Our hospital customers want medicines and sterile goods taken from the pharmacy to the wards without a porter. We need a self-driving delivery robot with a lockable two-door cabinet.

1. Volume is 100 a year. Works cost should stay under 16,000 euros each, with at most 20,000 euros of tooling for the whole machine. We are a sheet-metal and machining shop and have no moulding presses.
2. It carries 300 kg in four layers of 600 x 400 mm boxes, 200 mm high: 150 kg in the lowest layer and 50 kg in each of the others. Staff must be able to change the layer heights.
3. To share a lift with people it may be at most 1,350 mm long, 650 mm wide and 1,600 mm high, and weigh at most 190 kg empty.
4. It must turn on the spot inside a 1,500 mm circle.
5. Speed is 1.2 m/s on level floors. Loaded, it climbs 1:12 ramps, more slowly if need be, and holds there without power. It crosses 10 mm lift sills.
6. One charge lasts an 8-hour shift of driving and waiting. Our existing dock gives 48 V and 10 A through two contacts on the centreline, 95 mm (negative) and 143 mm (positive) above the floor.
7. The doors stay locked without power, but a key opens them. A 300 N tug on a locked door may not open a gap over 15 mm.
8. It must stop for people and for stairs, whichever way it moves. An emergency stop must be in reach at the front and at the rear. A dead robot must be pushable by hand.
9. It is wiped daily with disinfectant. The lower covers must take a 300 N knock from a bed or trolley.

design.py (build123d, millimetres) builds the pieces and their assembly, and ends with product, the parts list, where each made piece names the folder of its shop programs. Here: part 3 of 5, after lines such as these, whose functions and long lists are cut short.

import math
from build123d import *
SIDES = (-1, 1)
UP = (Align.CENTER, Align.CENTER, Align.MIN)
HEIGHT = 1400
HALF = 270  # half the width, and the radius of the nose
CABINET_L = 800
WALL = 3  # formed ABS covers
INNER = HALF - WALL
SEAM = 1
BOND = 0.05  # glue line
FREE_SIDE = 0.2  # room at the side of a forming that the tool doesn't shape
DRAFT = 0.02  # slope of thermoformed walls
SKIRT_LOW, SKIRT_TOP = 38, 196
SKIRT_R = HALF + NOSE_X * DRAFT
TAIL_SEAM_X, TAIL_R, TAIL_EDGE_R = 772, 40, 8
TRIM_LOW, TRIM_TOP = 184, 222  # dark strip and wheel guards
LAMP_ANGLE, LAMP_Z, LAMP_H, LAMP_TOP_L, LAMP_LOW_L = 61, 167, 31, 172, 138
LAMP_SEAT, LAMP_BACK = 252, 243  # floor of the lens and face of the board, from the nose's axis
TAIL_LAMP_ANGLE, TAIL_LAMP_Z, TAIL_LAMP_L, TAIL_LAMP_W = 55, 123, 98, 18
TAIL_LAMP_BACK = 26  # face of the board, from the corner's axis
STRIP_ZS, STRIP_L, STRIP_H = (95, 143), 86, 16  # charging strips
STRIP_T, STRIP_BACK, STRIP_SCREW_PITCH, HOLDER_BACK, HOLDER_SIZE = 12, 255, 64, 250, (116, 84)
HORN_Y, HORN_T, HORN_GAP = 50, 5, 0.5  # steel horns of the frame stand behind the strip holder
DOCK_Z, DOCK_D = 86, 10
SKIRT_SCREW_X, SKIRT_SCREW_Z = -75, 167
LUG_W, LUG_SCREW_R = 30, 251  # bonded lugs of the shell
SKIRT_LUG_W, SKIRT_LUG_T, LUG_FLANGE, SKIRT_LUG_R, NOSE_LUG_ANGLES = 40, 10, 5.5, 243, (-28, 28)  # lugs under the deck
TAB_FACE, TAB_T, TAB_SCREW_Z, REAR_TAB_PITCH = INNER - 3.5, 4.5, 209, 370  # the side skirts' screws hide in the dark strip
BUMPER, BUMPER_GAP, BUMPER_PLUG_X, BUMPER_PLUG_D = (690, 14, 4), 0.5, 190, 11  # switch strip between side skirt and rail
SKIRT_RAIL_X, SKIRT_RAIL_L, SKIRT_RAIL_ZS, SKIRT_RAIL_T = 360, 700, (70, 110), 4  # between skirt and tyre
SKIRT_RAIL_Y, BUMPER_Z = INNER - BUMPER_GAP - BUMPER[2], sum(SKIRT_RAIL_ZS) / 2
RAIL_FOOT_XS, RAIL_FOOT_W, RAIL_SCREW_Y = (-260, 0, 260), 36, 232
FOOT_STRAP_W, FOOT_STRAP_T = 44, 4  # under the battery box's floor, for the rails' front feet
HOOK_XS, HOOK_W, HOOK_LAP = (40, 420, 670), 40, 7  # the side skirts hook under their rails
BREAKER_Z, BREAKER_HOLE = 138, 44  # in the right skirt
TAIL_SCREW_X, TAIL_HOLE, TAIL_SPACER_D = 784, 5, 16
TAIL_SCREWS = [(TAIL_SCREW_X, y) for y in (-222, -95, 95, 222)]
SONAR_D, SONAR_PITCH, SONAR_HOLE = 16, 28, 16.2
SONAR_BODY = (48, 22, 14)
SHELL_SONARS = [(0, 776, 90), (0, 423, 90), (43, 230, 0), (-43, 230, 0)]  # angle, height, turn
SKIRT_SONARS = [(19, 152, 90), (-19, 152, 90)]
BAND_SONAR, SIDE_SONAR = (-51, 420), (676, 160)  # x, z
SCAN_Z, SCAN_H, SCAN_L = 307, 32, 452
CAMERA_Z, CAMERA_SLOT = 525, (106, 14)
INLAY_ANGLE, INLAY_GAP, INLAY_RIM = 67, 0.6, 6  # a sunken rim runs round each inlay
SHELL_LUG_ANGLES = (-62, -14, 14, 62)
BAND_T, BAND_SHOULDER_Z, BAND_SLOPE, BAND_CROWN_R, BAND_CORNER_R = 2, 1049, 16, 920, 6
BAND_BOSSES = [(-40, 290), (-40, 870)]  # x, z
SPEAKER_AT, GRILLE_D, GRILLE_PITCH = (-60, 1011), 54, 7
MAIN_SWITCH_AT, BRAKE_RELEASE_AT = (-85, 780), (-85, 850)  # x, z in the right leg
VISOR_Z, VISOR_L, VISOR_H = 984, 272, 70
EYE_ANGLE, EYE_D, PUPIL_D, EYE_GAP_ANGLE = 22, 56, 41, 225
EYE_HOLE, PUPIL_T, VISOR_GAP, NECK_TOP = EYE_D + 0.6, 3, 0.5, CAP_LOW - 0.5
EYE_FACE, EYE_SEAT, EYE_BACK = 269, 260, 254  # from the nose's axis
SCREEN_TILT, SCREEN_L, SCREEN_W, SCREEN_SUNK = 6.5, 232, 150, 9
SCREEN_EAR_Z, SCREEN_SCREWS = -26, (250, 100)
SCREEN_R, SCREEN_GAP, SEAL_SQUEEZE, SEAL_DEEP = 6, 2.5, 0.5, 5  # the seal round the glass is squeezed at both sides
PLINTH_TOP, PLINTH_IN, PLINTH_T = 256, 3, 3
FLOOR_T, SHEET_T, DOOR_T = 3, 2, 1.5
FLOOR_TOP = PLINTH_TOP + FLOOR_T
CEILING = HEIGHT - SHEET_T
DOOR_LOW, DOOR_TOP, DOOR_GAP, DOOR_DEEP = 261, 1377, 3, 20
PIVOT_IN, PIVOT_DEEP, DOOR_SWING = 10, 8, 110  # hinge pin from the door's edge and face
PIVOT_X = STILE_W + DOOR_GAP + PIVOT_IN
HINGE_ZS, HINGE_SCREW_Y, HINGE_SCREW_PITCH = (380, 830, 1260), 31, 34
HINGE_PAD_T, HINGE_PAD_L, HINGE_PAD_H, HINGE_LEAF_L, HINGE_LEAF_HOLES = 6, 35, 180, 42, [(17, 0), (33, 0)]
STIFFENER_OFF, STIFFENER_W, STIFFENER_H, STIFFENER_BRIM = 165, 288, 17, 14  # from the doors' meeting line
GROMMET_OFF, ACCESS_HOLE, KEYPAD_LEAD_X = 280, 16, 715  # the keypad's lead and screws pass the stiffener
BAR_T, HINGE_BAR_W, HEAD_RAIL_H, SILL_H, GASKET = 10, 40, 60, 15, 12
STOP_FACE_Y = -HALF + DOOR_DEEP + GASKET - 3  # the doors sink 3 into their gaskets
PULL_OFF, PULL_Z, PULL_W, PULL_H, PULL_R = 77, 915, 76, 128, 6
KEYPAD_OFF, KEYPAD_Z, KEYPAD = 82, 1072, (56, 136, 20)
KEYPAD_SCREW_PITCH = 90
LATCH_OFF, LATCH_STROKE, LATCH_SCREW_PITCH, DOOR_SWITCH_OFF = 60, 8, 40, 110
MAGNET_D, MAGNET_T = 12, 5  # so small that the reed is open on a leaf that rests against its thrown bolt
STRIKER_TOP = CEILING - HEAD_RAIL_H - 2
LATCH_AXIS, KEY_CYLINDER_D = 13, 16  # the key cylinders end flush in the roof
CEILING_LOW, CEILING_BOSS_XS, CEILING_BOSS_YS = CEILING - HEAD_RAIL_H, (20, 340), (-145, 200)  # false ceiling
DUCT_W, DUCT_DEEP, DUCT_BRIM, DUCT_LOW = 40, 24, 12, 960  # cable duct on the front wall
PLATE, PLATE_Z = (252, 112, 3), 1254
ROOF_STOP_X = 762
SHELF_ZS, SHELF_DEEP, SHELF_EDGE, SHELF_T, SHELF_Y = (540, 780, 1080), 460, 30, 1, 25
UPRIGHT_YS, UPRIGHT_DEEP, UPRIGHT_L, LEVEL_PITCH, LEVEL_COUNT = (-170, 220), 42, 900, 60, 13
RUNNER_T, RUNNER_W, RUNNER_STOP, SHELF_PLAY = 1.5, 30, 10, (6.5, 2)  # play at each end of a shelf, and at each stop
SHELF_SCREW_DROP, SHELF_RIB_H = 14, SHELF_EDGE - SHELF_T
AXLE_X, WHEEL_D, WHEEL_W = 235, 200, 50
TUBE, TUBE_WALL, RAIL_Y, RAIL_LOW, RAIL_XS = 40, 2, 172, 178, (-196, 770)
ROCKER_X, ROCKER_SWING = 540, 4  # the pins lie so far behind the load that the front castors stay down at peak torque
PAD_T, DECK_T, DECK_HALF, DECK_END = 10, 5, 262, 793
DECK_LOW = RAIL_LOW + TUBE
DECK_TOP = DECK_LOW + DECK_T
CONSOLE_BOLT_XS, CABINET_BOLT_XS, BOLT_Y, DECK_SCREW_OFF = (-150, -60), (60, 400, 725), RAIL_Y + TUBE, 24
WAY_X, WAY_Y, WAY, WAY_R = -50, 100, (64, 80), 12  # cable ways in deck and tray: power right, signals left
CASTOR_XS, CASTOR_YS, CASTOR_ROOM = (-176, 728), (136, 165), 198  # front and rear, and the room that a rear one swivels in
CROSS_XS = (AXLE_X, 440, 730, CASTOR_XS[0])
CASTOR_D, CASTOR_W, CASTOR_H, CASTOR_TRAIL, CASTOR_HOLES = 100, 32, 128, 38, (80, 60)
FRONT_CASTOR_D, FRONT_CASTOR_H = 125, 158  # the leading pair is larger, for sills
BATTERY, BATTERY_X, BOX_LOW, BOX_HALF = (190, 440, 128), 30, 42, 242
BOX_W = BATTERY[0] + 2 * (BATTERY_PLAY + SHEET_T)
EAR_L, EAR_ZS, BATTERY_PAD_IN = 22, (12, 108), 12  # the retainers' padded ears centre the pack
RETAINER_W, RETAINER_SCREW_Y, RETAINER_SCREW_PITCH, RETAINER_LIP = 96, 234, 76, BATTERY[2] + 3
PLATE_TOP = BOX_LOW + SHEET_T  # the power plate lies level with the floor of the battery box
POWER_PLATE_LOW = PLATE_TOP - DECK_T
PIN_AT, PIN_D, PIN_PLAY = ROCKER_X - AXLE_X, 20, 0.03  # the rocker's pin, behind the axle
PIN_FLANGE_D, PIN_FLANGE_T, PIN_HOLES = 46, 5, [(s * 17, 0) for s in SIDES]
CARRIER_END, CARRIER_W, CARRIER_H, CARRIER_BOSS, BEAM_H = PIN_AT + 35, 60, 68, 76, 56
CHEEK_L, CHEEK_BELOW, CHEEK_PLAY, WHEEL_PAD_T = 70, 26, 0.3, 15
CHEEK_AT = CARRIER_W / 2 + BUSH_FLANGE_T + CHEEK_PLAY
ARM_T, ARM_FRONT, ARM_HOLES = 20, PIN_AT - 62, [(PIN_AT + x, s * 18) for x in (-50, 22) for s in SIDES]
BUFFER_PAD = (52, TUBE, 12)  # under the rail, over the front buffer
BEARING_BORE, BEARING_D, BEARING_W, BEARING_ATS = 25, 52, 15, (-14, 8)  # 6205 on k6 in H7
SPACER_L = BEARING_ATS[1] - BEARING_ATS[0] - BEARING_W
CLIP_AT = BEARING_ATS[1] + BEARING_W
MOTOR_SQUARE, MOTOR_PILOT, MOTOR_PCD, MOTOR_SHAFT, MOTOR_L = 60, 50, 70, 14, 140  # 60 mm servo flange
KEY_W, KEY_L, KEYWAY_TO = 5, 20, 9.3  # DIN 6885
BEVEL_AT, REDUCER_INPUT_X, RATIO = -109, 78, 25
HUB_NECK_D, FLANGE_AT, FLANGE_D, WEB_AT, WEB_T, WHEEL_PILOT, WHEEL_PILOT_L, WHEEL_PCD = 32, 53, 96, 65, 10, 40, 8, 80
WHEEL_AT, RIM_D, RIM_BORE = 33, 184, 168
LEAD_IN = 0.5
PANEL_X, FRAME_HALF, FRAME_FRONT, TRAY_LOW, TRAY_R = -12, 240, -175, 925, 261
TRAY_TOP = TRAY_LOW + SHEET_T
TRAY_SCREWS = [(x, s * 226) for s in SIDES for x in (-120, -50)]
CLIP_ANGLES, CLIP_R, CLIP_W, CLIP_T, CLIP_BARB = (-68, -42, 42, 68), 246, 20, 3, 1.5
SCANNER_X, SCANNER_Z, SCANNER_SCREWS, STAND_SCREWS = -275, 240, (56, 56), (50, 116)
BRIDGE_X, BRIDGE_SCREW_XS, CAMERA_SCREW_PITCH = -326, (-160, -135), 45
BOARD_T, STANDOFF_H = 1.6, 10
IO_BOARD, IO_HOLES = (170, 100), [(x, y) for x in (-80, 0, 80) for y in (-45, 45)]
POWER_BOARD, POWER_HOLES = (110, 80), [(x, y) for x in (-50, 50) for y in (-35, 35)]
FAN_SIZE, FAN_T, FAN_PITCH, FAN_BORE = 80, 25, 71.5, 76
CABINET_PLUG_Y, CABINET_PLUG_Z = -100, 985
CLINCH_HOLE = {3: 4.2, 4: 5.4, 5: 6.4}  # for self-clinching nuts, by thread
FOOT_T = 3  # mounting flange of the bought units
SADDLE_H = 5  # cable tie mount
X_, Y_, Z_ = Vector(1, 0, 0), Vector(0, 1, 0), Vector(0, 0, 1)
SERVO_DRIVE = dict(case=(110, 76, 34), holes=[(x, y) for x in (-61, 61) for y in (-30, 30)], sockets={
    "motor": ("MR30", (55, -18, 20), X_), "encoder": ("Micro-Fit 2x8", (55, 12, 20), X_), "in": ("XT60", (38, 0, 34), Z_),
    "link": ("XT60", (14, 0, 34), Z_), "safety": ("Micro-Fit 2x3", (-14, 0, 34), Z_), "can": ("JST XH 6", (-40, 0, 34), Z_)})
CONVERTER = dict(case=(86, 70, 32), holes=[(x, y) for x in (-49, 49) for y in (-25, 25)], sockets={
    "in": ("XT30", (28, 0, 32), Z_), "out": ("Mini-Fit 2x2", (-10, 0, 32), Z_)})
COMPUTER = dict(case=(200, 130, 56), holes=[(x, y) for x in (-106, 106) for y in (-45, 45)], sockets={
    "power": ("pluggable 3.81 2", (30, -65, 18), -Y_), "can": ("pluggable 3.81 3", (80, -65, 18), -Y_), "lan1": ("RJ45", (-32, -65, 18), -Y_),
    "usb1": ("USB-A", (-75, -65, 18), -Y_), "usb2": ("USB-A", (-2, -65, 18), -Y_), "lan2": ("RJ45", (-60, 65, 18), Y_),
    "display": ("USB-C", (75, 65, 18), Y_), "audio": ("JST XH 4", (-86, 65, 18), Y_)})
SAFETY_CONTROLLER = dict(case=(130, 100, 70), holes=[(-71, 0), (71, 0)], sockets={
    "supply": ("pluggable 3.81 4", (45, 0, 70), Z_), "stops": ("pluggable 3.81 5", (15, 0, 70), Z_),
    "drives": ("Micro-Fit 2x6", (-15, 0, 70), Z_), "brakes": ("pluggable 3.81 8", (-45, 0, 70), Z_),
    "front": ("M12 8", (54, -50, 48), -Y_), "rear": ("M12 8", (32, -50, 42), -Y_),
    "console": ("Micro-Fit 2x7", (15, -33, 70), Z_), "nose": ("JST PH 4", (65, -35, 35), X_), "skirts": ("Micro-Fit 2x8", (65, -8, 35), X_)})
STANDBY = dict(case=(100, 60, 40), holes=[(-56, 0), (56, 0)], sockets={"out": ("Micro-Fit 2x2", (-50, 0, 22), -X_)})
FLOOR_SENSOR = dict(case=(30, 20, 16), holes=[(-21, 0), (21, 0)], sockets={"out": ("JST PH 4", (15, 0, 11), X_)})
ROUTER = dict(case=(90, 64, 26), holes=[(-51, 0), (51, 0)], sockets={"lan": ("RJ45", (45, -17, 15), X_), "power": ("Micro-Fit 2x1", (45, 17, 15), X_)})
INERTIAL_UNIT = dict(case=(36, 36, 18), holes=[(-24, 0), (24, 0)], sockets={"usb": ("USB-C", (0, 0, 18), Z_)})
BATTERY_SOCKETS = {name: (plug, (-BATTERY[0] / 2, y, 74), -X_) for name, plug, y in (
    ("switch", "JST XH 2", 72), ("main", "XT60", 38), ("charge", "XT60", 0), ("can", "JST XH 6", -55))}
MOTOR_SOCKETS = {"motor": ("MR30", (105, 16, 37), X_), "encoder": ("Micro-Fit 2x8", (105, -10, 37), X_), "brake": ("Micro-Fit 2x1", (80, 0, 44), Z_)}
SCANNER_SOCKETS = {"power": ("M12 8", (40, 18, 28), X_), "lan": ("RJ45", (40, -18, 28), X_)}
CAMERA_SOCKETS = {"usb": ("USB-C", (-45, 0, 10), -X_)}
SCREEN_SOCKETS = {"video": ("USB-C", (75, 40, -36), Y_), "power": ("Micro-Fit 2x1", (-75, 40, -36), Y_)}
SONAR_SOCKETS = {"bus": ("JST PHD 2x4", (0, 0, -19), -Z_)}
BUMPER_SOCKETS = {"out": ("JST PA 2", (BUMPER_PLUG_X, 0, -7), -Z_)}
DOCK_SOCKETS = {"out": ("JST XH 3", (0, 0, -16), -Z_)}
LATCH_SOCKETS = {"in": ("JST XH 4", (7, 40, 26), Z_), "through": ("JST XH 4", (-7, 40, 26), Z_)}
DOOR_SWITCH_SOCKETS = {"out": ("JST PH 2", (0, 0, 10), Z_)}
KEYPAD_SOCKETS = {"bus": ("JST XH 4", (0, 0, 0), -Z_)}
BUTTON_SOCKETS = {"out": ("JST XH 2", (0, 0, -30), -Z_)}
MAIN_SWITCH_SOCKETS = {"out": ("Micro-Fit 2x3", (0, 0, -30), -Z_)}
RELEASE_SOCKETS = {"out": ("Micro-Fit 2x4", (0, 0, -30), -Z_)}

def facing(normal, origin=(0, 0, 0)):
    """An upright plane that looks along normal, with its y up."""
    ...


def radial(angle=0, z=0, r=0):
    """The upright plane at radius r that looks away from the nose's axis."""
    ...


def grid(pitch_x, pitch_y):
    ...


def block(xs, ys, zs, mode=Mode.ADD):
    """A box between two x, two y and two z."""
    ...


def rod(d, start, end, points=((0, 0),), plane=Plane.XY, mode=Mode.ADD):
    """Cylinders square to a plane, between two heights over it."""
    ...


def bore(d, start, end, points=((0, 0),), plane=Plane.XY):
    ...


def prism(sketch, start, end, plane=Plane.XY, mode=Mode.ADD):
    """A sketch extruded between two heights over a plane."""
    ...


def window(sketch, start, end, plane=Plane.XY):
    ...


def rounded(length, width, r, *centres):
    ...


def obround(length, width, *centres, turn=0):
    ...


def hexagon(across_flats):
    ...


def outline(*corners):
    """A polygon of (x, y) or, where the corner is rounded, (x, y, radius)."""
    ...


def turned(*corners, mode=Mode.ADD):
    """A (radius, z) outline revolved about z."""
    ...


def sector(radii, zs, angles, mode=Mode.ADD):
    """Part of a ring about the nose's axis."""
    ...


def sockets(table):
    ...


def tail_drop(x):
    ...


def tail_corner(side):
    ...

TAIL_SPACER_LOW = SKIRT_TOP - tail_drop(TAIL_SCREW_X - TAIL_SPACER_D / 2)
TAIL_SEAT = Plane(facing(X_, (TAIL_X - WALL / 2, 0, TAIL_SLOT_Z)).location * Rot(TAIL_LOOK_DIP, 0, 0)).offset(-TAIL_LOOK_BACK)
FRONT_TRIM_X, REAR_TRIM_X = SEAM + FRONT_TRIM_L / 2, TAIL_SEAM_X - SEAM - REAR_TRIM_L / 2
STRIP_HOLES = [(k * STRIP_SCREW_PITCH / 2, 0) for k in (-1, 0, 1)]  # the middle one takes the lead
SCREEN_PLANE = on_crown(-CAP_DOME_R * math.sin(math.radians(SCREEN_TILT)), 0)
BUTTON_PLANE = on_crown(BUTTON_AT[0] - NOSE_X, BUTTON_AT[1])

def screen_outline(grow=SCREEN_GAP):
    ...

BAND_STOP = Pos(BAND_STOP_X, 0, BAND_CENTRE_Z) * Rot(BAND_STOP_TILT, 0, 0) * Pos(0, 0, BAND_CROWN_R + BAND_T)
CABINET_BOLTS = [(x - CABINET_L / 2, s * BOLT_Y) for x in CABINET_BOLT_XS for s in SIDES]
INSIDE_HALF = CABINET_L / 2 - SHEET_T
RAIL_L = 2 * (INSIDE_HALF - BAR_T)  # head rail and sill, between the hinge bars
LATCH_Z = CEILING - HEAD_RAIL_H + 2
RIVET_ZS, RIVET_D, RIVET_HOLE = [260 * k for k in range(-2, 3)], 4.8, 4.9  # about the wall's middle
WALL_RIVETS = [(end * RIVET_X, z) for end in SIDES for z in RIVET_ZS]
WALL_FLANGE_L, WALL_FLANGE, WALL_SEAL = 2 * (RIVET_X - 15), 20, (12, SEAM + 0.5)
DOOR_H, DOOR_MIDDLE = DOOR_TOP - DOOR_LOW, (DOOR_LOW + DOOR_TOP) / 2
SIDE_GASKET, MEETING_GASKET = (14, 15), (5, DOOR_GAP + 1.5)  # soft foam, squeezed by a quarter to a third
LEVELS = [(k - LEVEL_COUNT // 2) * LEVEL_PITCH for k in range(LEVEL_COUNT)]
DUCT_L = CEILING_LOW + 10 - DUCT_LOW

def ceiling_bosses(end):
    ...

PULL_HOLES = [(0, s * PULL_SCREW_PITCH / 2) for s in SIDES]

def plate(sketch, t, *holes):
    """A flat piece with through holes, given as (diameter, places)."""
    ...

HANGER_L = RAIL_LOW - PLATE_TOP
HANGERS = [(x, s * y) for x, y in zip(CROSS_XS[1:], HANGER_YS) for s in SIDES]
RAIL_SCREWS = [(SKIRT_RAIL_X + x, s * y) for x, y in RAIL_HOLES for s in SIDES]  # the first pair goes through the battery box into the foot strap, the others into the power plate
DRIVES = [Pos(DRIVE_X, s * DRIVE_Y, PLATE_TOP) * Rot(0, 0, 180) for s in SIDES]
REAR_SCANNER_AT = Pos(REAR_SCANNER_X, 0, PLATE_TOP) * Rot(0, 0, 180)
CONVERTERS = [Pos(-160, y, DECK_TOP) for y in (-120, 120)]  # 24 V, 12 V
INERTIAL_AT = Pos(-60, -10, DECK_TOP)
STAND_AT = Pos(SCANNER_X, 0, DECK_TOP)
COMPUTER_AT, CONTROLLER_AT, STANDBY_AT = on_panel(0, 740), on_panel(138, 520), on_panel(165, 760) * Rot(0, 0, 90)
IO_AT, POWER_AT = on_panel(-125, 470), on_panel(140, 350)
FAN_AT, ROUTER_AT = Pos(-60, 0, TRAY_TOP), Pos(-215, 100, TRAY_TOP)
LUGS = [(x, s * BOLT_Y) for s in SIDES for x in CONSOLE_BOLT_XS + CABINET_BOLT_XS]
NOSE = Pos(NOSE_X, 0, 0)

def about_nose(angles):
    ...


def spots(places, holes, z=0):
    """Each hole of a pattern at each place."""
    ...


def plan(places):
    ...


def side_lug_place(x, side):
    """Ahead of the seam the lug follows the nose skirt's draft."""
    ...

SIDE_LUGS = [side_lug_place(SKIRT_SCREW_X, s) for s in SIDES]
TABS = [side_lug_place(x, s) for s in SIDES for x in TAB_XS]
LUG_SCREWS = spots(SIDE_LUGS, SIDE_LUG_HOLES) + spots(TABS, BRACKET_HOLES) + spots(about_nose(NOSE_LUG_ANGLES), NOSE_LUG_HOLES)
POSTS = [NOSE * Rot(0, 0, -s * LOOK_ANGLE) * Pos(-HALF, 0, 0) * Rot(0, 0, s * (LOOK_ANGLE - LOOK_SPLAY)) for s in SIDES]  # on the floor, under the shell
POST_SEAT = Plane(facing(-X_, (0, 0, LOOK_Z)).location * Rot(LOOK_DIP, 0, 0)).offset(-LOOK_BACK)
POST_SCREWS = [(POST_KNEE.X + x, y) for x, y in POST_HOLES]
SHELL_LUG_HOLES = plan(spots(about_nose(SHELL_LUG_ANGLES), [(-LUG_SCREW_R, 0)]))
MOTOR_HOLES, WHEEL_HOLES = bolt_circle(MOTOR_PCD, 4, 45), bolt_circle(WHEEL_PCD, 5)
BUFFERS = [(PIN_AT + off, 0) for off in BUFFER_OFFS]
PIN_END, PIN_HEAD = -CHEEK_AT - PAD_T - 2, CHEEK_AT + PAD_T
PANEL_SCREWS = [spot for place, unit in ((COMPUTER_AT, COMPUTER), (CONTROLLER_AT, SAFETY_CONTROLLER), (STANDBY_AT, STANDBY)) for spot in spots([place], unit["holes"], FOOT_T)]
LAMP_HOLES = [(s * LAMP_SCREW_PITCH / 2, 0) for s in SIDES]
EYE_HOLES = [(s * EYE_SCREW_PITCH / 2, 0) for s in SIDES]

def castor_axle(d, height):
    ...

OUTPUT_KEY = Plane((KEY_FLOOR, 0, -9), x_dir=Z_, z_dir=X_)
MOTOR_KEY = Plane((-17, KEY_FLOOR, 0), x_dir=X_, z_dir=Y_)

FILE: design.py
def make_motor_stator():
    """Flange, winding, brake and encoder cap follow each other along x."""
    with BuildPart() as motor:
        prism(rounded(MOTOR_SQUARE, MOTOR_SQUARE, 4), 0, MOTOR_L - 15, Plane.YZ)
        window(rounded(20, 20, 4, *grid(MOTOR_SQUARE - 1, MOTOR_SQUARE - 1)), 8, MOTOR_L, Plane.YZ)
        rod(54, MOTOR_L - 15, MOTOR_L, plane=Plane.YZ)
        rod(MOTOR_PILOT - 0.04, -3, 0, plane=Plane.YZ)
        block((70, 105), (-18, 18), (28, 32))
        block((70, 105), (-26, 26), (31, 44))
        bore(5.5, 0, 8, MOTOR_HOLES, Plane.YZ)
        bore(MOTOR_SHAFT + 0.2, -3, MOTOR_L - 8, plane=Plane.YZ)
        bore(31, 14.9, 75.1, plane=Plane.YZ)
        bore(45, 94.9, 99.1, plane=Plane.YZ)
        sockets(MOTOR_SOCKETS)
    return motor.part


def make_motor_rotor():
    with BuildPart() as rotor:
        rod(MOTOR_SHAFT - 0.02, -30, MOTOR_L - 10, plane=Plane.YZ)
        chamfer(rotor.edges().sort_by(Axis.X)[0], LEAD_IN)
        rod(30, 15, 75, plane=Plane.YZ)  # magnets
        rod(44, 95, 99, plane=Plane.YZ)  # brake disc
        window(obround(KEY_L, KEY_W), 0, KEY_W, MOTOR_KEY)
    return rotor.part


# ---------------------------------------------------------------- bought: electrics

def boxed_unit(unit, fins=0):
    """A case on a mounting flange, standing on z = 0."""
    length, width, height = unit["case"]
    with BuildPart() as case:
        prism(rounded(length + 24, width, 3), 0, FOOT_T)
        prism(rounded(length, width, 3), 0, height)
        bore(4.5, 0, FOOT_T, unit["holes"])
        if fins:
            with Locations((0, 0, height)), GridLocations(length / (fins + 1), 0, fins, 1):
                Box(6, width, 30, mode=Mode.SUBTRACT)
        sockets(unit["sockets"])
    return case.part


def make_servo_drive():
    return boxed_unit(SERVO_DRIVE)


def make_converter():
    return boxed_unit(CONVERTER)


def make_computer():
    return boxed_unit(COMPUTER, fins=17)


def make_safety_controller():
    return boxed_unit(SAFETY_CONTROLLER)


def make_standby_battery():
    return boxed_unit(STANDBY)


def make_floor_sensor():
    with BuildPart() as sensor:
        add(boxed_unit(FLOOR_SENSOR))
        bore(8, FLOOR_SENSOR["case"][2] - 1, FLOOR_SENSOR["case"][2], [(s * 6, 0) for s in SIDES])  # sender and receiver
    return sensor.part


def make_bumper_strip():
    """Its taped back lies on z = 0; the socket stands out of the back."""
    with BuildPart() as strip:
        Box(*BUMPER, align=UP)
        chamfer(strip.edges().filter_by(Axis.X).group_by(Axis.Z)[-1], 2)
        rod(BUMPER_PLUG_D, -7, 0, [(BUMPER_PLUG_X, 0)])
        sockets(BUMPER_SOCKETS)
    return strip.part


def make_router():
    return boxed_unit(ROUTER)


def make_inertial_unit():
    return boxed_unit(INERTIAL_UNIT)


def make_antenna():
    with BuildPart() as antenna:
        turned((0, 0), (5, 0), (5, 14), (3.5, 56, 2), (0, 56))
    return antenna.part


def make_battery():
    """Breaker and handle are in its right end."""
    end = facing(Y_, (0, BATTERY[1] / 2, 0))
    with BuildPart() as pack:
        Box(*BATTERY, align=UP)
        fillet(pack.edges(), 4)
        window(rounded(30, 36, 3, (0, BREAKER_Z - PLATE_TOP)), -8, 0, end)
        prism(rounded(14, 24, 2, (0, BREAKER_Z - PLATE_TOP)), -8, -2, end)
        window(rounded(110, 56, 8, (0, 38)), -36, 0, end)
        prism(rounded(120, 14, 2, (0, 32)), -10, 0, end)
        sockets(BATTERY_SOCKETS)
    return pack.part


def make_laser_scanner():
    with BuildPart() as scanner:
        prism(rounded(80, 80, 10), 0, 50)
        bore(4, 0, 8, grid(*SCANNER_SCREWS))
        sockets(SCANNER_SOCKETS)
    return scanner.part


def make_scanner_window():
    with BuildPart() as hood:
        turned((0, 50), (30, 50), (37, 84), (37, 92, 3), (0, 92))
    return hood.part


def make_depth_camera():
    with BuildPart() as camera:
        prism(rounded(90, 25, 8), 0, 25)
        bore(9, 24, 25, [(x, 0) for x in (-32, -10, 18, 33)])
        bore(3, 0, 6, [(s * CAMERA_SCREW_PITCH / 2, 0) for s in SIDES])
        sockets(CAMERA_SOCKETS)
    return camera.part


def make_touchscreen():
    with BuildPart() as screen:
        prism(screen_outline(0), SCREEN_EAR_Z, -SCREEN_SUNK - 2)
        prism(rounded(SCREEN_L + 30, SCREEN_SCREWS[1] + 16, 4), SCREEN_EAR_Z - 2, SCREEN_EAR_Z)
        prism(rounded(180, 80, 4), SCREEN_EAR_Z - 16, SCREEN_EAR_Z)
        bore(4.8, SCREEN_EAR_Z - 2, SCREEN_EAR_Z, grid(*SCREEN_SCREWS))
        sockets(SCREEN_SOCKETS)
    return screen.part


def make_screen_glass():
    return plate(screen_outline(0), 2)


def make_ultrasonic_sensor():
    """Sender and receiver end at z = 0."""
    cans = [(s * SONAR_PITCH / 2, 0) for s in SIDES]
    with BuildPart() as sensor:
        prism(rounded(*SONAR_BODY[:2], 3), -5 - SONAR_BODY[2], -5)
        rod(SONAR_D, -5, 0, cans)
        bore(SONAR_D - 3, -1, 0, cans)
        sockets(SONAR_SOCKETS)
    return sensor.part


def make_dock_receiver():
    with BuildPart() as receiver:
        prism(rounded(18, 18, 2), -16, -4)
        rod(DOCK_D, -4, 0)
        sockets(DOCK_SOCKETS)
    return receiver.part


def make_loudspeaker():
    """The rim's gasket lies on z = 0."""
    with BuildPart() as speaker:
        turned((0, -8), (8, -8), (27, -1), (27, 0), (30, 0), (30, -3), (16, -13), (16, -22), (0, -22))
        block((-8, 8), (-24, -14), (-13, -8))  # solder tags
    return speaker.part


def make_fan_frame():
    with BuildPart() as frame:
        prism(rounded(FAN_SIZE, FAN_SIZE, 4), 0, FAN_T)
        bore(FAN_BORE, 0, FAN_T)
        bore(4.3, 0, FAN_T, grid(FAN_PITCH, FAN_PITCH))
        Box(FAN_SIZE, 4, 3, align=UP)
        Box(4, FAN_SIZE, 3, align=UP)
        turned((0, 0), (17, 0), (17, 3), (4, 3), (4, 10), (12, 10), (12, 18), (0, 18))  # stator
    return frame.part


def make_fan_rotor():
    with BuildPart() as rotor:
        turned((4.1, 4), (17, 4), (17, 23), (0, 23), (0, 18.1), (12.1, 18.1), (12.1, 9.9), (4.1, 9.9))
        with Locations((0, 0, 13.5)), PolarLocations(25, 7):
            Box(21, 20, 1.2, rotation=(45, 0, 0))
    return rotor.part


STOP_TRAVEL, BAND_COLLAR, ROOF_COLLAR, BAND_HEAD_D, ROOF_HEAD_D = 5, 4, 14, 40, 36
BAND_HEAD_H, ROOF_HEAD_H, STOP_DEEP = 15, 26, 44


def stop_body(collar):
    """One-piece body whose two contacts pass through the panel hole."""
    with BuildPart() as body:
        rod(30, 0, collar)
        rod(22, -16, 0)
        rod(21, -STOP_DEEP, -16)
        bore(16.2, collar - 6 - STOP_TRAVEL, collar)
    return body.part


def stop_head(collar, d, height):
    low = collar + STOP_TRAVEL
    with BuildPart() as head:
        turned((0, collar - 6), (8, collar - 6), (8, low), (d / 2, low, 1.5), (d / 2, low + height, 6), (0, low + height))
    return head.part


def make_band_stop_body():
    return stop_body(BAND_COLLAR)


def make_roof_stop_body():
    return stop_body(ROOF_COLLAR)


def make_band_stop_head():
    return stop_head(BAND_COLLAR, BAND_HEAD_D, BAND_HEAD_H)


def make_roof_stop_head():
    return stop_head(ROOF_COLLAR, ROOF_HEAD_D, ROOF_HEAD_H)


def button_body(table):
    with BuildPart() as body:
        turned((0, -30), (10, -30), (10, -16), (11, -16), (11, 0), (14, 0), (12.5, 2.2), (8.6, 2.2), (8.6, -7), (0, -7))
        sockets(table)
    return body.part


def make_start_button_body():
    return button_body(BUTTON_SOCKETS)


def make_main_switch_body():
    return button_body(MAIN_SWITCH_SOCKETS)


def make_brake_release_body():
    return button_body(RELEASE_SOCKETS)


def make_brake_release_barrel():
    """The lock's barrel, with the key drawn out."""
    with BuildPart() as barrel:
        rod(17, -6.9, 2.5)
        window(rounded(2.2, 8, 0.5), -5, 2.5)
    return barrel.part


def make_start_button():
    with BuildPart() as button:
        rod(17, -4, 2.5)
    return button.part


def make_cabinet_socket():
    """Its flange bears on z = 0, outside the wall."""
    with BuildPart() as socket:
        prism(hexagon(20), 0, 3)
        rod(12, 3, 12)
        rod(16, -12, 0)
        bore(9, 5, 12)
    return socket.part


# ---------------------------------------------------------------- bought: door fittings

def make_keypad():
    width, height, deep = KEYPAD
    with BuildPart() as keypad:
        prism(outline((-width / 2, height / 2, 5), (-width / 2, -height / 2, 26), (width / 2, -height / 2, 26), (width / 2, height / 2, 5)), 0, deep)
        window(rounded(width - 4, 74, 3, (0, 29)), deep - 2, deep)
        bore(38, deep - 2, deep, [(0, -39)])  # fingerprint reader
        rod(26, deep - 2, deep, [(0, -39)])
        bore(4, 0, 8, [(0, s * KEYPAD_SCREW_PITCH / 2) for s in SIDES])
        sockets(KEYPAD_SOCKETS)
    return keypad.part


def make_keypad_glass():
    return plate(rounded(KEYPAD[0] - 4, 74, 3, (0, 29)), 2.5)


def make_hinge_arm():
    """About the pin, with the door along +x and the outside at -y."""
    foot = SHEET_T + BAR_T - PIVOT_X
    with BuildPart() as arm:
        rod(10, -10, 10)
        prism(outline((0, 0), (5, 0), (5, 23, 5), (foot, 23), (foot, 18), (0, 18)), -10, 10)
        block((foot, foot + 4), (18, HINGE_BAR_W), (-24, 24))
        bore(5.1, -10, 10)
        bore(5.5, foot, foot + 4, [(HINGE_SCREW_Y, s * HINGE_SCREW_PITCH / 2) for s in SIDES], Plane.YZ)
    return arm.part


def make_hinge_leaf():
    skin = DOOR_T - PIVOT_DEEP
    with BuildPart() as leaf:
        block((0, HINGE_LEAF_L), (skin + HINGE_PAD_T, skin + HINGE_PAD_T + 3), (-20, 20))
        rod(11, -20, 20)
        sector((4, -skin - 0.1), (-20, 20), (DOOR_SWING - 90, 95))  # meets the arm when the door is wide open
        bore(10.4, -10.1, 10.1)
        sector((0, 6), (-10.1, 10.1), (-220, DOOR_SWING - 90), Mode.SUBTRACT)
        rod(5, -20, 20)
        bore(5.8, skin, -skin, HINGE_LEAF_HOLES, Plane.XZ)
    return leaf.part

def make_latch_body():
    """Its back lies on z = 0; the bolt leaves it toward -y, and the key cylinder that draws the bolt by hand toward +y."""
    with BuildPart() as body:
        block((-26, 26), (0, 54), (0, 2))
        block((-14, 14), (0, 54), (0, 26))
        rod(KEY_CYLINDER_D, 54, HEIGHT - LATCH_Z, [(0, LATCH_AXIS)], facing(Y_))
        rod(KEY_CYLINDER_D + 8, 54, CEILING - LATCH_Z, [(0, LATCH_AXIS)], facing(Y_))  # sealing collar
        block((-5.1, 5.1), (0, 22 + LATCH_STROKE), (7.9, 18.1), Mode.SUBTRACT)
        block((-7.1, 7.1), (19, 22 + LATCH_STROKE), (7.9, 18.1), Mode.SUBTRACT)
        bore(4.5, 0, 2, [(s * LATCH_SCREW_PITCH / 2, HEAD_RAIL_H / 2 - 2) for s in SIDES])
        sockets(LATCH_SOCKETS)
    return body.part


def make_latch_bolt():
    with BuildPart() as bolt:
        prism(outline((22, 8), (22, 18), (-10, 18), (-10, 17), (-3, 8)), -5, 5, Plane.YZ)  # the closing door lifts it by its bevel
        block((-7, 7), (19, 22), (8, 18))
    return bolt.part


def make_door_switch():
    with BuildPart() as switch:
        prism(rounded(18, 18, 2), 0, 10)
        sockets(DOOR_SWITCH_SOCKETS)
    return switch.part


def make_door_magnet():
    with BuildPart() as magnet:
        rod(MAGNET_D, 0, MAGNET_T)
    return magnet.part


# ---------------------------------------------------------------- bought: fasteners

def screw(d, length, head, key):
    """head: the (radius, z) outline from the shank to the top face; key: the socket across flats."""
    top = head[-1][1]
    with BuildPart() as part:
        turned((0, -length), (d / 2 - 0.4, -length), (d / 2, 0.4 - length), *head, (0, top))
        window(hexagon(key), top - 0.35 * d, top)
    return part.part


def make_cap_screw(d, length):  # ISO 4762
    head_d, key = {4: (7, 3), 5: (8.5, 4), 8: (13, 6)}[d]
    return screw(d, length, [(d / 2, 0), (head_d / 2, 0), (head_d / 2, 0.9 * d), (head_d / 2 - 0.1 * d, d)], key)


def make_button_screw(d, length):  # ISO 7380
    head_d, high, key = {3: (5.7, 1.65, 2), 4: (7.6, 2.2, 2.5), 5: (9.5, 2.75, 3), 6: (10.5, 3.3, 4), 8: (14, 4.4, 5)}[d]
    return screw(d, length, [(d / 2, 0), (head_d / 2, 0), (head_d / 2, 0.15 * high), (0.45 * head_d, 0.4 * high), (0.24 * head_d, high)], key)


def make_sunk_screw(d, length):  # ISO 10642
    return screw(d, length, [(d / 2, -0.62 * d), (1.12 * d, 0)], 4)


def make_tapping_screw(d, length):
    return screw(d, length, [(d / 2, 0), (0.95 * d, 0), (0.95 * d, 0.48 * d), (0.62 * d, 0.83 * d)], 0.6 * d)


def make_nut(d, across_flats, height):
    return plate(hexagon(across_flats), height, (d, [(0, 0)]))


def make_blind_rivet(grip):
    with BuildPart() as rivet:
        turned((0, -grip - 5), (RIVET_D / 2, -grip - 5, 1), (RIVET_D / 2, 0), (RIVET_D, 0), (RIVET_D, 0.4), (RIVET_D / 2, 1.3), (0, 1.3))
        bore(2.7, 0, 1.3)
    return rivet.part


def make_grommet(hole_d, t, bore_d=0):
    """For a sheet that lies under z = 0; without a bore it is a blanking plug."""
    r = hole_d / 2
    with BuildPart() as grommet:
        turned((bore_d / 2, 1.2), (r + 1.5, 1.2), (r + 2.5, 0), (r, 0), (r, -t), (r + 0.8, -t), (r - 0.5, -t - 2), (bore_d / 2, -t - 2))
    return grommet.part


def make_clinch_nut(d):
    """Its body stands on z = 0, and its shank goes down into the sheet."""
    body_d, high = {3: (6.3, 1.5), 4: (7.9, 2), 5: (8.7, 2)}[d]
    with BuildPart() as nut:
        rod(body_d, 0, high)
        rod(CLINCH_HOLE[d], -0.9, 0)
        bore(d, -0.9, high)
    return nut.part


def make_insert():
    with BuildPart() as insert:
        rod(5, -6, 0)
        bore(4, -6, 0)
    return insert.part


def make_standoff():
    with BuildPart() as standoff:
        prism(hexagon(5.5), 0, STANDOFF_H)
        rod(3, -6, 0)
        bore(3, STANDOFF_H - 6, STANDOFF_H)
    return standoff.part


def make_edge_guard(t):
    """Lines a cable way in a sheet that is t thick."""
    with BuildPart() as guard:
        prism(rounded(WAY[0] + 6, WAY[1] + 6, WAY_R + 3), -1, t + 1)
        block((-WAY[0], WAY[0]), (-WAY[1], WAY[1]), (0, t), Mode.SUBTRACT)
        prism(rounded(WAY[0] - 0.2, WAY[1] - 0.2, WAY_R), 0, t)
        window(rounded(WAY[0] - 2, WAY[1] - 2, WAY_R - 1), -1, t + 1)
    return guard.part


def make_tie_mount():
    """The bundle lies along x; the tie passes under the saddle."""
    with BuildPart() as mount:
        Box(19, 19, 1.5, align=UP)
        Box(9, 7, SADDLE_H, align=UP)
        block((-2.5, 2.5), (-4, 4), (1.5, 3.5), Mode.SUBTRACT)
    return mount.part


# ---------------------------------------------------------------- where each copy sits

FLIP = Rot(180, 0, 0)


def at(point, way=Z_):
    """A place whose z points along way."""
    return Pos(point) * (FLIP if way.Z < 0 else Location()) if abs(way.Z) == 1 else facing(way, point).location


def over(points, z, way=Z_):
    return [at((x, y, z), way) for x, y in points]


def moved(places, by):
    return [place * by for place in places]


def on_nose(angle, z, r=HALF, turn=0):
    return NOSE * radial(angle, z, r).location * Rot(0, 0, turn)


def outward(x, side, z, inset=0):
    return at((x, side * (HALF - inset), z), Y_ * side)


def half_turn(side):
    return Rot(0, 0, 90 + 90 * side)


RAIL_Z = RAIL_LOW + TUBE / 2
CASTORS = [Pos(x, s * y, z) for x, y, z in zip(CASTOR_XS, CASTOR_YS, (FRONT_CASTOR_H, CASTOR_H)) for s in SIDES]
MODULES = [Pos(AXLE_X, s * RAIL_Y, 0) for s in SIDES]
AXLES = [Plane((AXLE_X, s * RAIL_Y, WHEEL_D / 2), x_dir=X_, z_dir=Y_ * s).location for s in SIDES]
MOTORS = [Pos(AXLE_X + REDUCER_INPUT_X, s * (RAIL_Y + BEVEL_AT), WHEEL_D / 2) for s in SIDES]
BEARINGS = [axle * Pos(0, 0, z) for axle in AXLES for z in BEARING_ATS]
PINS = moved(AXLES, Pos(PIN_AT, 0, 0))
HANDED = [FLIP, Location()]  # carrier and arm lie upside down on the left
LAMP_BOARDS = [on_nose(-s * LAMP_ANGLE, LAMP_Z, LAMP_BACK - BOARD_T) for s in SIDES]
TAIL_BOARDS = [tail_corner(s).location * Pos(0, 0, TAIL_LAMP_BACK - BOARD_T) * Rot(0, 0, 90) for s in SIDES]
EYE_BOARDS = [on_nose(-s * EYE_ANGLE, VISOR_Z, EYE_BACK - BOARD_T) for s in SIDES]
WEDGES = [Pos(0, s * CASTOR_YS[1], 0) for s in SIDES]
FLOOR_SENSORS = [place * seat.location * half_turn(end * s)  # front and rear pair, their sockets outboard
                 for places, seat, end in ((POSTS, POST_SEAT, 1), (WEDGES, TAIL_SEAT, -1)) for place, s in zip(places, SIDES)]
STRIPS = [on_nose(0, z, STRIP_BACK) for z in STRIP_ZS]
SCREEN, BUTTON = NOSE * SCREEN_PLANE.location, NOSE * BUTTON_PLANE.location
SCANNER_AT, CAMERA_AT = Pos(SCANNER_X, 0, SCANNER_Z), at((BRIDGE_X, 0, CAMERA_Z), -X_)
BATTERY_AT = Pos(BATTERY_X, 0, BOX_LOW + SHEET_T)
PAD_SEATS = [Pos(0, 0, RETAINER_LIP) * FLIP, *[at((end * (BOX_W / 2 - SHEET_T), 0, sum(EAR_ZS) / 2), -X_ * end) * Rot(0, 0, 90) for end in SIDES]]
CABINET = Pos(CABINET_L / 2, 0, 0)
ROOF_STOP = Pos(ROOF_STOP_X, 0, HEIGHT)
CABINET_SOCKET = at((0, CABINET_PLUG_Y, CABINET_PLUG_Z), -X_)
PIVOTS = [(CABINET_L / 2 + end * (CABINET_L / 2 - PIVOT_X), PIVOT_DEEP - HALF) for end in SIDES]
HINGES = [Pos(*pivot, z) * Rot(0, 90 + 90 * end, 0) for pivot, end in zip(PIVOTS, SIDES) for z in HINGE_ZS]
HINGE_PADS = moved(HINGES, Plane((0, DOOR_T - PIVOT_DEEP, 0), X_, Y_).location)
PULLS = [CABINET * outward(end * PULL_OFF, -1, PULL_Z) for end in SIDES]
STIFFENER_Y = DOOR_T + STIFFENER_H - HALF
LATCHES = [CABINET * at((end * LATCH_OFF, STOP_FACE_Y + BAR_T, LATCH_Z), Y_) for end in SIDES]
UPRIGHT_Z = SHELF_ZS[1] - SHELF_SCREW_DROP + LEVEL_PITCH
UPRIGHTS = [CABINET * Pos(end * INSIDE_HALF, y, UPRIGHT_Z) * Rot(0, 90 + 90 * end, 0) * Rot(180 * (y > 0), 0, 0) for end in SIDES for y in UPRIGHT_YS]
RUNNERS = [CABINET * Pos(end * (INSIDE_HALF - UPRIGHT_DEEP), SHELF_Y, z - SHELF_EDGE) * half_turn(end) for z in SHELF_ZS for end in SIDES]

PLACES = {
    "Frame rail": [Pos(sum(RAIL_XS) / 2, s * RAIL_Y, RAIL_Z) for s in SIDES],
    "Cross tube": [Pos(x, 0, RAIL_Z) * Rot(0, 0, 90) for x in CROSS_XS],
    "Castor pad": CASTORS[:2],
    "Nose horn": [at((0, s * HORN_Y + HORN_T / 2, 0), -Y_) for s in SIDES],
    "Wheel pad": moved(MODULES, Pos(PIN_AT, 0, RAIL_LOW - WHEEL_PAD_T)),
    "Buffer pad": spots(MODULES, BUFFERS[:1], RAIL_LOW - BUFFER_PAD[2]),
    "Rocker cheek": [at((ROCKER_X, s * RAIL_Y + way * CHEEK_AT, WHEEL_D / 2), Y_ * way) for s in SIDES for way in SIDES],
    "Deck lug": over(LUGS, DECK_LOW - PAD_T),
    "Plate hanger": over(HANGERS, RAIL_LOW - HANGER_L),
    "Battery box": [Pos(BATTERY_X, 0, BOX_LOW)],
    "Foot strap": [Pos(SKIRT_RAIL_X + RAIL_FOOT_XS[0], 0, BOX_LOW - FOOT_STRAP_T)],
    "Battery": [BATTERY_AT],
    "Battery retainer": [BATTERY_AT * half_turn(-s) for s in SIDES],
    "Battery pad": [BATTERY_AT * Pos(0, s * (BATTERY[1] / 2 - BATTERY_PAD_IN), 0) * seat for s in SIDES for seat in PAD_SEATS],
    "Retainer screw": spots([BATTERY_AT], grid(RETAINER_SCREW_PITCH, 2 * RETAINER_SCREW_Y), SHEET_T),
    "Deck": [Pos(0, 0, DECK_LOW)],
    "Deck edge guard": over([(WAY_X, s * WAY_Y) for s in SIDES], DECK_LOW),
    "Deck screw": [Pos(x + DECK_SCREW_OFF, y, DECK_TOP - 0.03) for x, y in LUGS],
    "Front castor plate": CASTORS[:2],
    "Front castor fork": CASTORS[:2],
    "Front castor wheel": moved(CASTORS[:2], castor_axle(FRONT_CASTOR_D, FRONT_CASTOR_H).location),
    "Castor plate": CASTORS[2:],
    "Castor fork": CASTORS[2:],
    "Castor wheel": moved(CASTORS[2:], castor_axle(CASTOR_D, CASTOR_H).location),
    "Castor screw": moved(spots(CASTORS, grid(*CASTOR_HOLES), -3), FLIP),

    "Wheel carrier": [module * Pos(0, 0, WHEEL_D / 2) * turn for module, turn in zip(MODULES, HANDED)],
    "Rocker bush": [pin * turn * Pos(0, 0, CARRIER_W / 2) for pin in PINS for turn in HANDED],
    "Rocker arm": [module * Pos(0, 0, CASTOR_H + ARM_T / 2) * turn * Pos(0, 0, -ARM_T / 2) for module, turn in zip(MODULES, HANDED)],
    "Arm screw": moved(spots(MODULES, ARM_HOLES, CASTOR_H - BEAM_H), FLIP),
    "Front buffer": spots(MODULES, BUFFERS[:1], CASTOR_H),
    "Rear buffer": spots(MODULES, BUFFERS[1:], CASTOR_H + ARM_T),
    "Rocker pin": PINS,
    "Pin screw": spots(PINS, PIN_HOLES, PIN_HEAD + PIN_FLANGE_T),
    "Hub bearing inner ring": BEARINGS,
    "Hub bearing outer ring": BEARINGS,
    "Inner spacer": moved(AXLES, Pos(0, 0, BEARING_ATS[1] - SPACER_L)),
    "Outer spacer": moved(BEARINGS, Pos(0, 0, -SPACER_L)),
    "Bearing circlip": moved(AXLES, Pos(0, 0, CLIP_AT + 0.1)),
    "Hub shaft": AXLES,
    "Hub locknut": moved(AXLES, Pos(0, 0, BEARING_ATS[0]) * FLIP),
    "Wheel rim": AXLES,
    "Tyre": moved(AXLES, Pos(0, 0, WHEEL_AT + WHEEL_W / 2)),
    "Wheel screw": spots(AXLES, WHEEL_HOLES, WEB_AT + WEB_T),
    "Reducer housing": AXLES,
    "Reducer output": AXLES,
    "Reducer input": MOTORS,
    "Output key": moved(AXLES, OUTPUT_KEY.location),
    "Reducer screw": moved(spots(AXLES, MOTOR_HOLES, -CARRIER_W / 2 - 8), FLIP),
    "Motor stator": MOTORS,
    "Motor rotor": MOTORS,
    "Motor key": moved(MOTORS, MOTOR_KEY.location),
    "Motor screw": spots(moved(MOTORS, Plane.YZ.location), MOTOR_HOLES, 8),

    "Power plate": [Pos(0, 0, POWER_PLATE_LOW)],
    "Power plate screw": over(HANGERS, POWER_PLATE_LOW, -Z_),
    "Servo drive": DRIVES,
    "Power unit screw": spots(DRIVES, SERVO_DRIVE["holes"], FOOT_T),
    "Converter 24 V": CONVERTERS[:1],
    "Converter 12 V": CONVERTERS[1:],
    "Inertial unit": [INERTIAL_AT],
    "Deck unit screw": spots(CONVERTERS, CONVERTER["holes"], FOOT_T) + spots([INERTIAL_AT], INERTIAL_UNIT["holes"], FOOT_T),
    "Sensor post": POSTS,
    "Post screw": spots(POSTS, POST_SCREWS, DECK_TOP + SHEET_T),
    "Sensor wedge": WEDGES,
    "Wedge insert": spots(FLOOR_SENSORS[2:], FLOOR_SENSOR["holes"]),
    "Floor sensor": FLOOR_SENSORS,
    "Floor sensor screw": spots(FLOOR_SENSORS, FLOOR_SENSOR["holes"], FOOT_T),
    "Scanner stand": [STAND_AT],
    "Laser scanner": [SCANNER_AT, REAR_SCANNER_AT],
    "Scanner window": [SCANNER_AT, REAR_SCANNER_AT],
    "Scanner screw": moved(spots([SCANNER_AT], grid(*SCANNER_SCREWS), -SHEET_T), FLIP),
    "Rear scanner screw": moved(spots([REAR_SCANNER_AT], grid(*SCANNER_SCREWS), -DECK_T), FLIP),
    "Stand screw": spots([STAND_AT], grid(*STAND_SCREWS), SHEET_T),

    "Console frame": [Location()],
    "Console bolt": over([(x, s * BOLT_Y) for s in SIDES for x in CONSOLE_BOLT_XS], DECK_TOP + SHEET_T),
    "Computer": [COMPUTER_AT],
    "Safety controller": [CONTROLLER_AT],
    "Standby battery": [STANDBY_AT],
    "Panel screw": PANEL_SCREWS,
    "Board standoff": spots([IO_AT], IO_HOLES) + spots([POWER_AT], POWER_HOLES),
    "IO board": [IO_AT * Pos(0, 0, STANDOFF_H)],
    "Power board": [POWER_AT * Pos(0, 0, STANDOFF_H)],
    "Board screw": spots([IO_AT], IO_HOLES, STANDOFF_H + BOARD_T) + spots([POWER_AT], POWER_HOLES, STANDOFF_H + BOARD_T),
    "Camera bridge": [Pos(0, 0, CAMERA_Z)],
    "Depth camera": [CAMERA_AT],
    "Camera screw": [CAMERA_AT * Pos(s * CAMERA_SCREW_PITCH / 2, 0, -SHEET_T) * FLIP for s in SIDES],
    "Bridge screw": [at((x, s * (FRAME_HALF + SHEET_T), CAMERA_Z), Y_ * s) for s in SIDES for x in BRIDGE_SCREW_XS],
    "Console tray": [Pos(0, 0, TRAY_LOW)],
    "Tray edge guard": over([(WAY_X, s * WAY_Y) for s in SIDES], TRAY_LOW),
    "Tray screw": over(TRAY_SCREWS, TRAY_TOP),
    "Fan frame": [FAN_AT],
    "Fan rotor": [FAN_AT],
    "Fan screw": spots([FAN_AT], grid(FAN_PITCH, FAN_PITCH), FAN_T),
    "Router": [ROUTER_AT],
    "Router antenna": spots([ROUTER_AT], [(-20, -20), (30, 20)], ROUTER["case"][2]),
    "Router screw": spots([ROUTER_AT], ROUTER["holes"], FOOT_T),

    "Band": [Location()],
    "Band boss": [at((x, s * FRAME_HALF, z), Y_ * s) for s in SIDES for x, z in BAND_BOSSES],
    "Band screw": [at((x, s * (FRAME_HALF - SHEET_T), z), -Y_ * s) for s in SIDES for x, z in BAND_BOSSES],
    "Loudspeaker": [outward(SPEAKER_AT[0], s, SPEAKER_AT[1], BAND_T) for s in SIDES],
    "Front stop button body": [BAND_STOP],
    "Front stop button head": [BAND_STOP],
    "Front stop button nut": [BAND_STOP * Pos(0, 0, -BAND_T - 0.11) * FLIP],
    "Main switch body": [MAIN_SWITCH_PLACE := outward(MAIN_SWITCH_AT[0], 1, MAIN_SWITCH_AT[1])],
    "Main switch button": [MAIN_SWITCH_PLACE],
    "Main switch nut": [MAIN_SWITCH_PLACE * Pos(0, 0, -BAND_T) * FLIP],
    "Brake release body": [RELEASE_PLACE := outward(BRAKE_RELEASE_AT[0], 1, BRAKE_RELEASE_AT[1])],
    "Brake release barrel": [RELEASE_PLACE],
    "Brake release nut": [RELEASE_PLACE * Pos(0, 0, -BAND_T) * FLIP],
    "Shell ultrasonic sensor": [on_nose(a, z, turn=turn) for a, z, turn in SHELL_SONARS],
    "Band ultrasonic sensor": [outward(BAND_SONAR[0], s, BAND_SONAR[1]) * Rot(0, 0, 90) for s in SIDES],
    "Nose ultrasonic sensor": [on_nose(a, z, SKIRT_R, turn) for a, z, turn in SKIRT_SONARS],
    "Side ultrasonic sensor": [outward(SIDE_SONAR[0], s, SIDE_SONAR[1]) for s in SIDES],

    "Console shell": [NOSE],
    "Neck": [NOSE],
    "Waist strip": [NOSE],
    "Left inlay": about_nose([INLAY_ANGLE]),
    "Right inlay": about_nose([-INLAY_ANGLE]),
    "Inlay backing": about_nose([INLAY_ANGLE, -INLAY_ANGLE]),
    "Wide slot liner": [NOSE * Pos(0, 0, SCAN_Z), NOSE * Pos(0, 0, SCAN_Z) * FLIP],
    "Short slot liner": [NOSE * Pos(0, 0, CAMERA_Z)],
    "Shell lug": (SHELL_LUGS := [place * seat for seat in (Pos(0, 0, DECK_TOP), Pos(0, 0, TRAY_LOW) * FLIP) for place in about_nose(SHELL_LUG_ANGLES)]),
    "Shell insert": moved(SHELL_LUGS, Pos(-LUG_SCREW_R, 0, 0) * FLIP),
    "Lower shell screw": over(SHELL_LUG_HOLES, DECK_LOW, -Z_),
    "Upper shell screw": over(SHELL_LUG_HOLES, TRAY_TOP),

    "Console cap": [NOSE],
    "Cap clip": about_nose(CLIP_ANGLES),
    "Visor": [NOSE],
    "Visor carrier": [NOSE],
    "Eye ring": [on_nose(-s * EYE_ANGLE, VISOR_Z, EYE_SEAT, EYE_GAP_ANGLE) for s in SIDES],
    "Eye pupil": [on_nose(-s * EYE_ANGLE, VISOR_Z, EYE_FACE - PUPIL_T, EYE_GAP_ANGLE) for s in SIDES],
    "Eye board": EYE_BOARDS,
    "Eye screw": moved(spots(EYE_BOARDS, EYE_HOLES), FLIP),
    "Screen frame": [SCREEN],
    "Screen insert": moved(spots([SCREEN], grid(*SCREEN_SCREWS), SCREEN_EAR_Z), FLIP),
    "Touchscreen": [SCREEN],
    "Touchscreen glass": [SCREEN * Pos(0, 0, -SCREEN_SUNK - 2)],
    "Screen seal": [SCREEN * Pos(0, 0, -SCREEN_SUNK - SEAL_DEEP)],
    "Screen screw": moved(spots([SCREEN], grid(*SCREEN_SCREWS), SCREEN_EAR_Z - 2), FLIP),
    "Start button body": [BUTTON * Pos(0, 0, -0.06)],
    "Start button": [BUTTON * Pos(0, 0, -0.06)],
    "Start button nut": [BUTTON * Pos(0, 0, -WALL - FREE_SIDE - 0.1) * FLIP],

    "Nose skirt": [NOSE],
    "Nose lug": about_nose(NOSE_LUG_ANGLES),
    "Nose tongue": moved(about_nose(NOSE_LUG_ANGLES), Pos(0, 0, SKIRT_SCREW_Z)),
    "Lamp housing": about_nose([LAMP_ANGLE, -LAMP_ANGLE]),
    "Lamp lens": about_nose([LAMP_ANGLE, -LAMP_ANGLE]),
    "Amber lamp board": LAMP_BOARDS,
    "Lamp screw": moved(spots(LAMP_BOARDS, LAMP_HOLES), FLIP),
    "Strip holder": [NOSE],
    "Charging strip": STRIPS,
    "Strip screw": moved(spots(STRIPS, STRIP_HOLES[::2], HOLDER_BACK - STRIP_BACK), FLIP),
    "Terminal screw": moved(STRIPS, FLIP),
    "Dock receiver": [on_nose(SKIRT_SONARS[0][0], DOCK_Z, SKIRT_R)],
    "Left skirt": [Pos(0, -HALF, 0)],
    "Right skirt": [Pos(0, HALF, 0)],
    "Breaker plug": [outward(BATTERY_X, 1, BREAKER_Z)],
    "Skirt rail": [Pos(SKIRT_RAIL_X, 0, 0) * half_turn(-s) for s in SIDES],
    "Bumper strip": [Plane((SKIRT_RAIL_X, s * SKIRT_RAIL_Y, BUMPER_Z), X_, Y_ * s).location for s in SIDES],
    "Rail screw": over(RAIL_SCREWS, PLATE_TOP + SKIRT_RAIL_T),
    "Skirt hook": [side_lug_place(x, s) for s in SIDES for x in HOOK_XS],
    "Side lug": SIDE_LUGS,
    "Lug screw": over(plan(LUG_SCREWS), DECK_LOW - LUG_FLANGE, -Z_),
    "Skirt screw": moved(SIDE_LUGS, radial(0, SKIRT_SCREW_Z, HALF + BOND).location),
    "Skirt bracket": TABS,
    "Skirt tab": TABS,
    "Skirt insert": moved(SIDE_LUGS, radial(0, SKIRT_SCREW_Z, INNER).location) + moved(TABS, radial(0, TAB_SCREW_Z, TAB_FACE - TAB_T).location),
    "Tab screw": moved(TABS, radial(0, TAB_SCREW_Z, TAB_FACE).location),
    "Front trim": [Pos(FRONT_TRIM_X, s * INNER, 0) * half_turn(s) for s in SIDES],
    "Rear trim": [Pos(REAR_TRIM_X, s * INNER, 0) * half_turn(s) for s in SIDES],
    "Wheel guard": [outward(AXLE_X, s, (TRIM_LOW + TRIM_TOP) / 2, 2 * WALL) for s in SIDES],
    "Tail skirt": [Location()],
    "Tail trim": [Pos(DECK_END + 2.5, 0, SKIRT_TOP - tail_drop(DECK_END + 1)) * Rot(0, 0, 90)],
    "Tail spacer": over(TAIL_SCREWS, TAIL_SPACER_LOW),
    "Seam lap": [at((TAIL_SEAM_X, s * (INNER - FREE_SIDE), TAIL_LAMP_Z - 3), Vector(-DRAFT, -s)) * half_turn(-s) for s in SIDES],
    "Tail screw": over(TAIL_SCREWS, SKIRT_TOP - WALL - FREE_SIDE - tail_drop(TAIL_SCREW_X), -Z_),
    "Tail lens": [tail_corner(s).location for s in SIDES],
    "Red lamp board": TAIL_BOARDS,
    "Tail lamp screw": moved(spots(TAIL_BOARDS, LAMP_HOLES), FLIP),

    "Plinth": [CABINET * Pos(0, 0, PLINTH_TOP)],
    "Bearer": [Pos(x, 0, DECK_TOP) for x in CABINET_BOLT_XS],
    "Cabinet floor": [CABINET * Pos(0, 0, PLINTH_TOP)],
    "Cabinet bolt": spots([CABINET], CABINET_BOLTS, FLOOR_TOP),
    "Front wall": [Location()],
    "Rear wall": [Pos(CABINET_L, 0, 0) * Rot(0, 0, 180)],
    "Long wall": [LONG_WALL := outward(CABINET_L / 2, 1, (FLOOR_TOP + CEILING) / 2)],
    "Wall bar": [LONG_WALL * half_turn(-end) * Pos(HINGE_BAR_W / 2 + SHEET_T - INSIDE_HALF, 0, -SHEET_T) for end in SIDES],
    "Wall rivet": spots([LONG_WALL], WALL_RIVETS),
    "Wall seal": [CABINET * at((0, HALF - WALL_FLANGE / 2 - SHEET_T, z), way) for z, way in ((FLOOR_TOP + SEAM, -Z_), (CEILING - SEAM, Z_))],
    "Cabinet roof": [CABINET * Pos(0, 0, HEIGHT)],
    "Ceiling boss": (CEILING_BOSSES := spots([CABINET], ceiling_bosses(-1) + ceiling_bosses(1), CEILING_LOW + DOOR_T)),
    "Front ceiling panel": [CABINET * Pos(0, 0, CEILING_LOW)],
    "Rear ceiling panel": [CABINET * Pos(0, 0, CEILING_LOW)],
    "Ceiling screw": moved(CEILING_BOSSES, Pos(0, 0, -DOOR_T) * FLIP),
    "Cable duct": [at((SHEET_T, CABINET_PLUG_Y, DUCT_LOW + DUCT_L / 2), X_) * Rot(0, 0, 90)],
    "Number plate": [at((0, 0, PLATE_Z), -X_)],
    "Hinge bar": [CABINET * Pos(end * (INSIDE_HALF - BAR_T / 2), PIVOT_DEEP - HALF + HINGE_BAR_W / 2, FLOOR_TOP) for end in SIDES],
    "Head rail": [CABINET * Pos(0, STOP_FACE_Y + BAR_T / 2, CEILING - HEAD_RAIL_H)],
    "Sill": [CABINET * Pos(0, STOP_FACE_Y + BAR_T / 2, FLOOR_TOP)],
    "Cross gasket": [CABINET * at((0, STOP_FACE_Y, z), -Y_) for z in (FLOOR_TOP + GASKET / 2, DOOR_TOP)],
    "Side gasket": [CABINET * at((end * RAIL_L / 2, STOP_FACE_Y - GASKET - SIDE_GASKET[0] / 2, DOOR_MIDDLE), -X_ * end) * Rot(0, 0, 90) for end in SIDES],
    "Meeting gasket": [CABINET * at((-DOOR_GAP / 2, STOP_FACE_Y - GASKET - MEETING_GASKET[0] / 2, DOOR_MIDDLE), X_) * Rot(0, 0, 90)],
    "Shelf upright": UPRIGHTS,
    "Shelf nut": [upright * at((UPRIGHT_DEEP - SHEET_T, 0, z), -X_) for upright in UPRIGHTS for z in LEVELS],
    "Shelf runner": RUNNERS,
    "Shelf": [CABINET * Pos(0, SHELF_Y, z) for z in SHELF_ZS],
    "Shelf rib": [CABINET * Pos(0, SHELF_Y, z - SHELF_T) * FLIP for z in SHELF_ZS],
    "Shelf screw": [runner * at((RUNNER_T, y - SHELF_Y, SHELF_EDGE - SHELF_SCREW_DROP), X_) for runner in RUNNERS for y in UPRIGHT_YS],
    "Latch body": LATCHES,
    "Latch bolt": LATCHES,
    "Latch screw": spots(LATCHES, [(s * LATCH_SCREW_PITCH / 2, HEAD_RAIL_H / 2 - 2) for s in SIDES], 2),
    "Door switch": [CABINET * at((end * DOOR_SWITCH_OFF, STOP_FACE_Y + BAR_T, LATCH_Z + 12), Y_) for end in SIDES],
    "Rear stop button body": [ROOF_STOP],
    "Rear stop button head": [ROOF_STOP],

    "Rear stop button nut": [ROOF_STOP * Pos(0, 0, -SHEET_T) * FLIP],
    "Cabinet socket": [CABINET_SOCKET],
    "Cabinet socket nut": [CABINET_SOCKET * Pos(0, 0, -SHEET_T) * FLIP],

    "Front door": [CABINET * Pos(0, -HALF, 0)],
    "Rear door": [CABINET * Pos(0, -HALF, 0)],
    **{name: [CABINET * at((end * STIFFENER_OFF, DOOR_T - HALF, DOOR_MIDDLE), Y_) * Rot(0, 0, 90)] for name, end in zip(("Front door stiffener", "Rear door stiffener"), SIDES)},
    "Striker": [CABINET * Pos(end * LATCH_OFF, STIFFENER_Y, STRIKER_TOP) for end in SIDES],
    "Door magnet": [CABINET * at((end * DOOR_SWITCH_OFF, STIFFENER_Y, LATCH_Z + 4), Y_) for end in SIDES],
    "Door pull": PULLS,
    "Pull screw": moved(spots(PULLS, PULL_HOLES, -DOOR_T - STIFFENER_H), FLIP),
    "Door grommet": [CABINET * at((GROMMET_OFF, STIFFENER_Y, KEYPAD_Z), Y_)],
    "Door plug": [CABINET * at((KEYPAD_OFF, STIFFENER_Y, KEYPAD_Z + s * KEYPAD_SCREW_PITCH / 2), Y_) for s in SIDES],
    "Keypad": [KEYPAD_AT := CABINET * outward(KEYPAD_OFF, -1, KEYPAD_Z)],
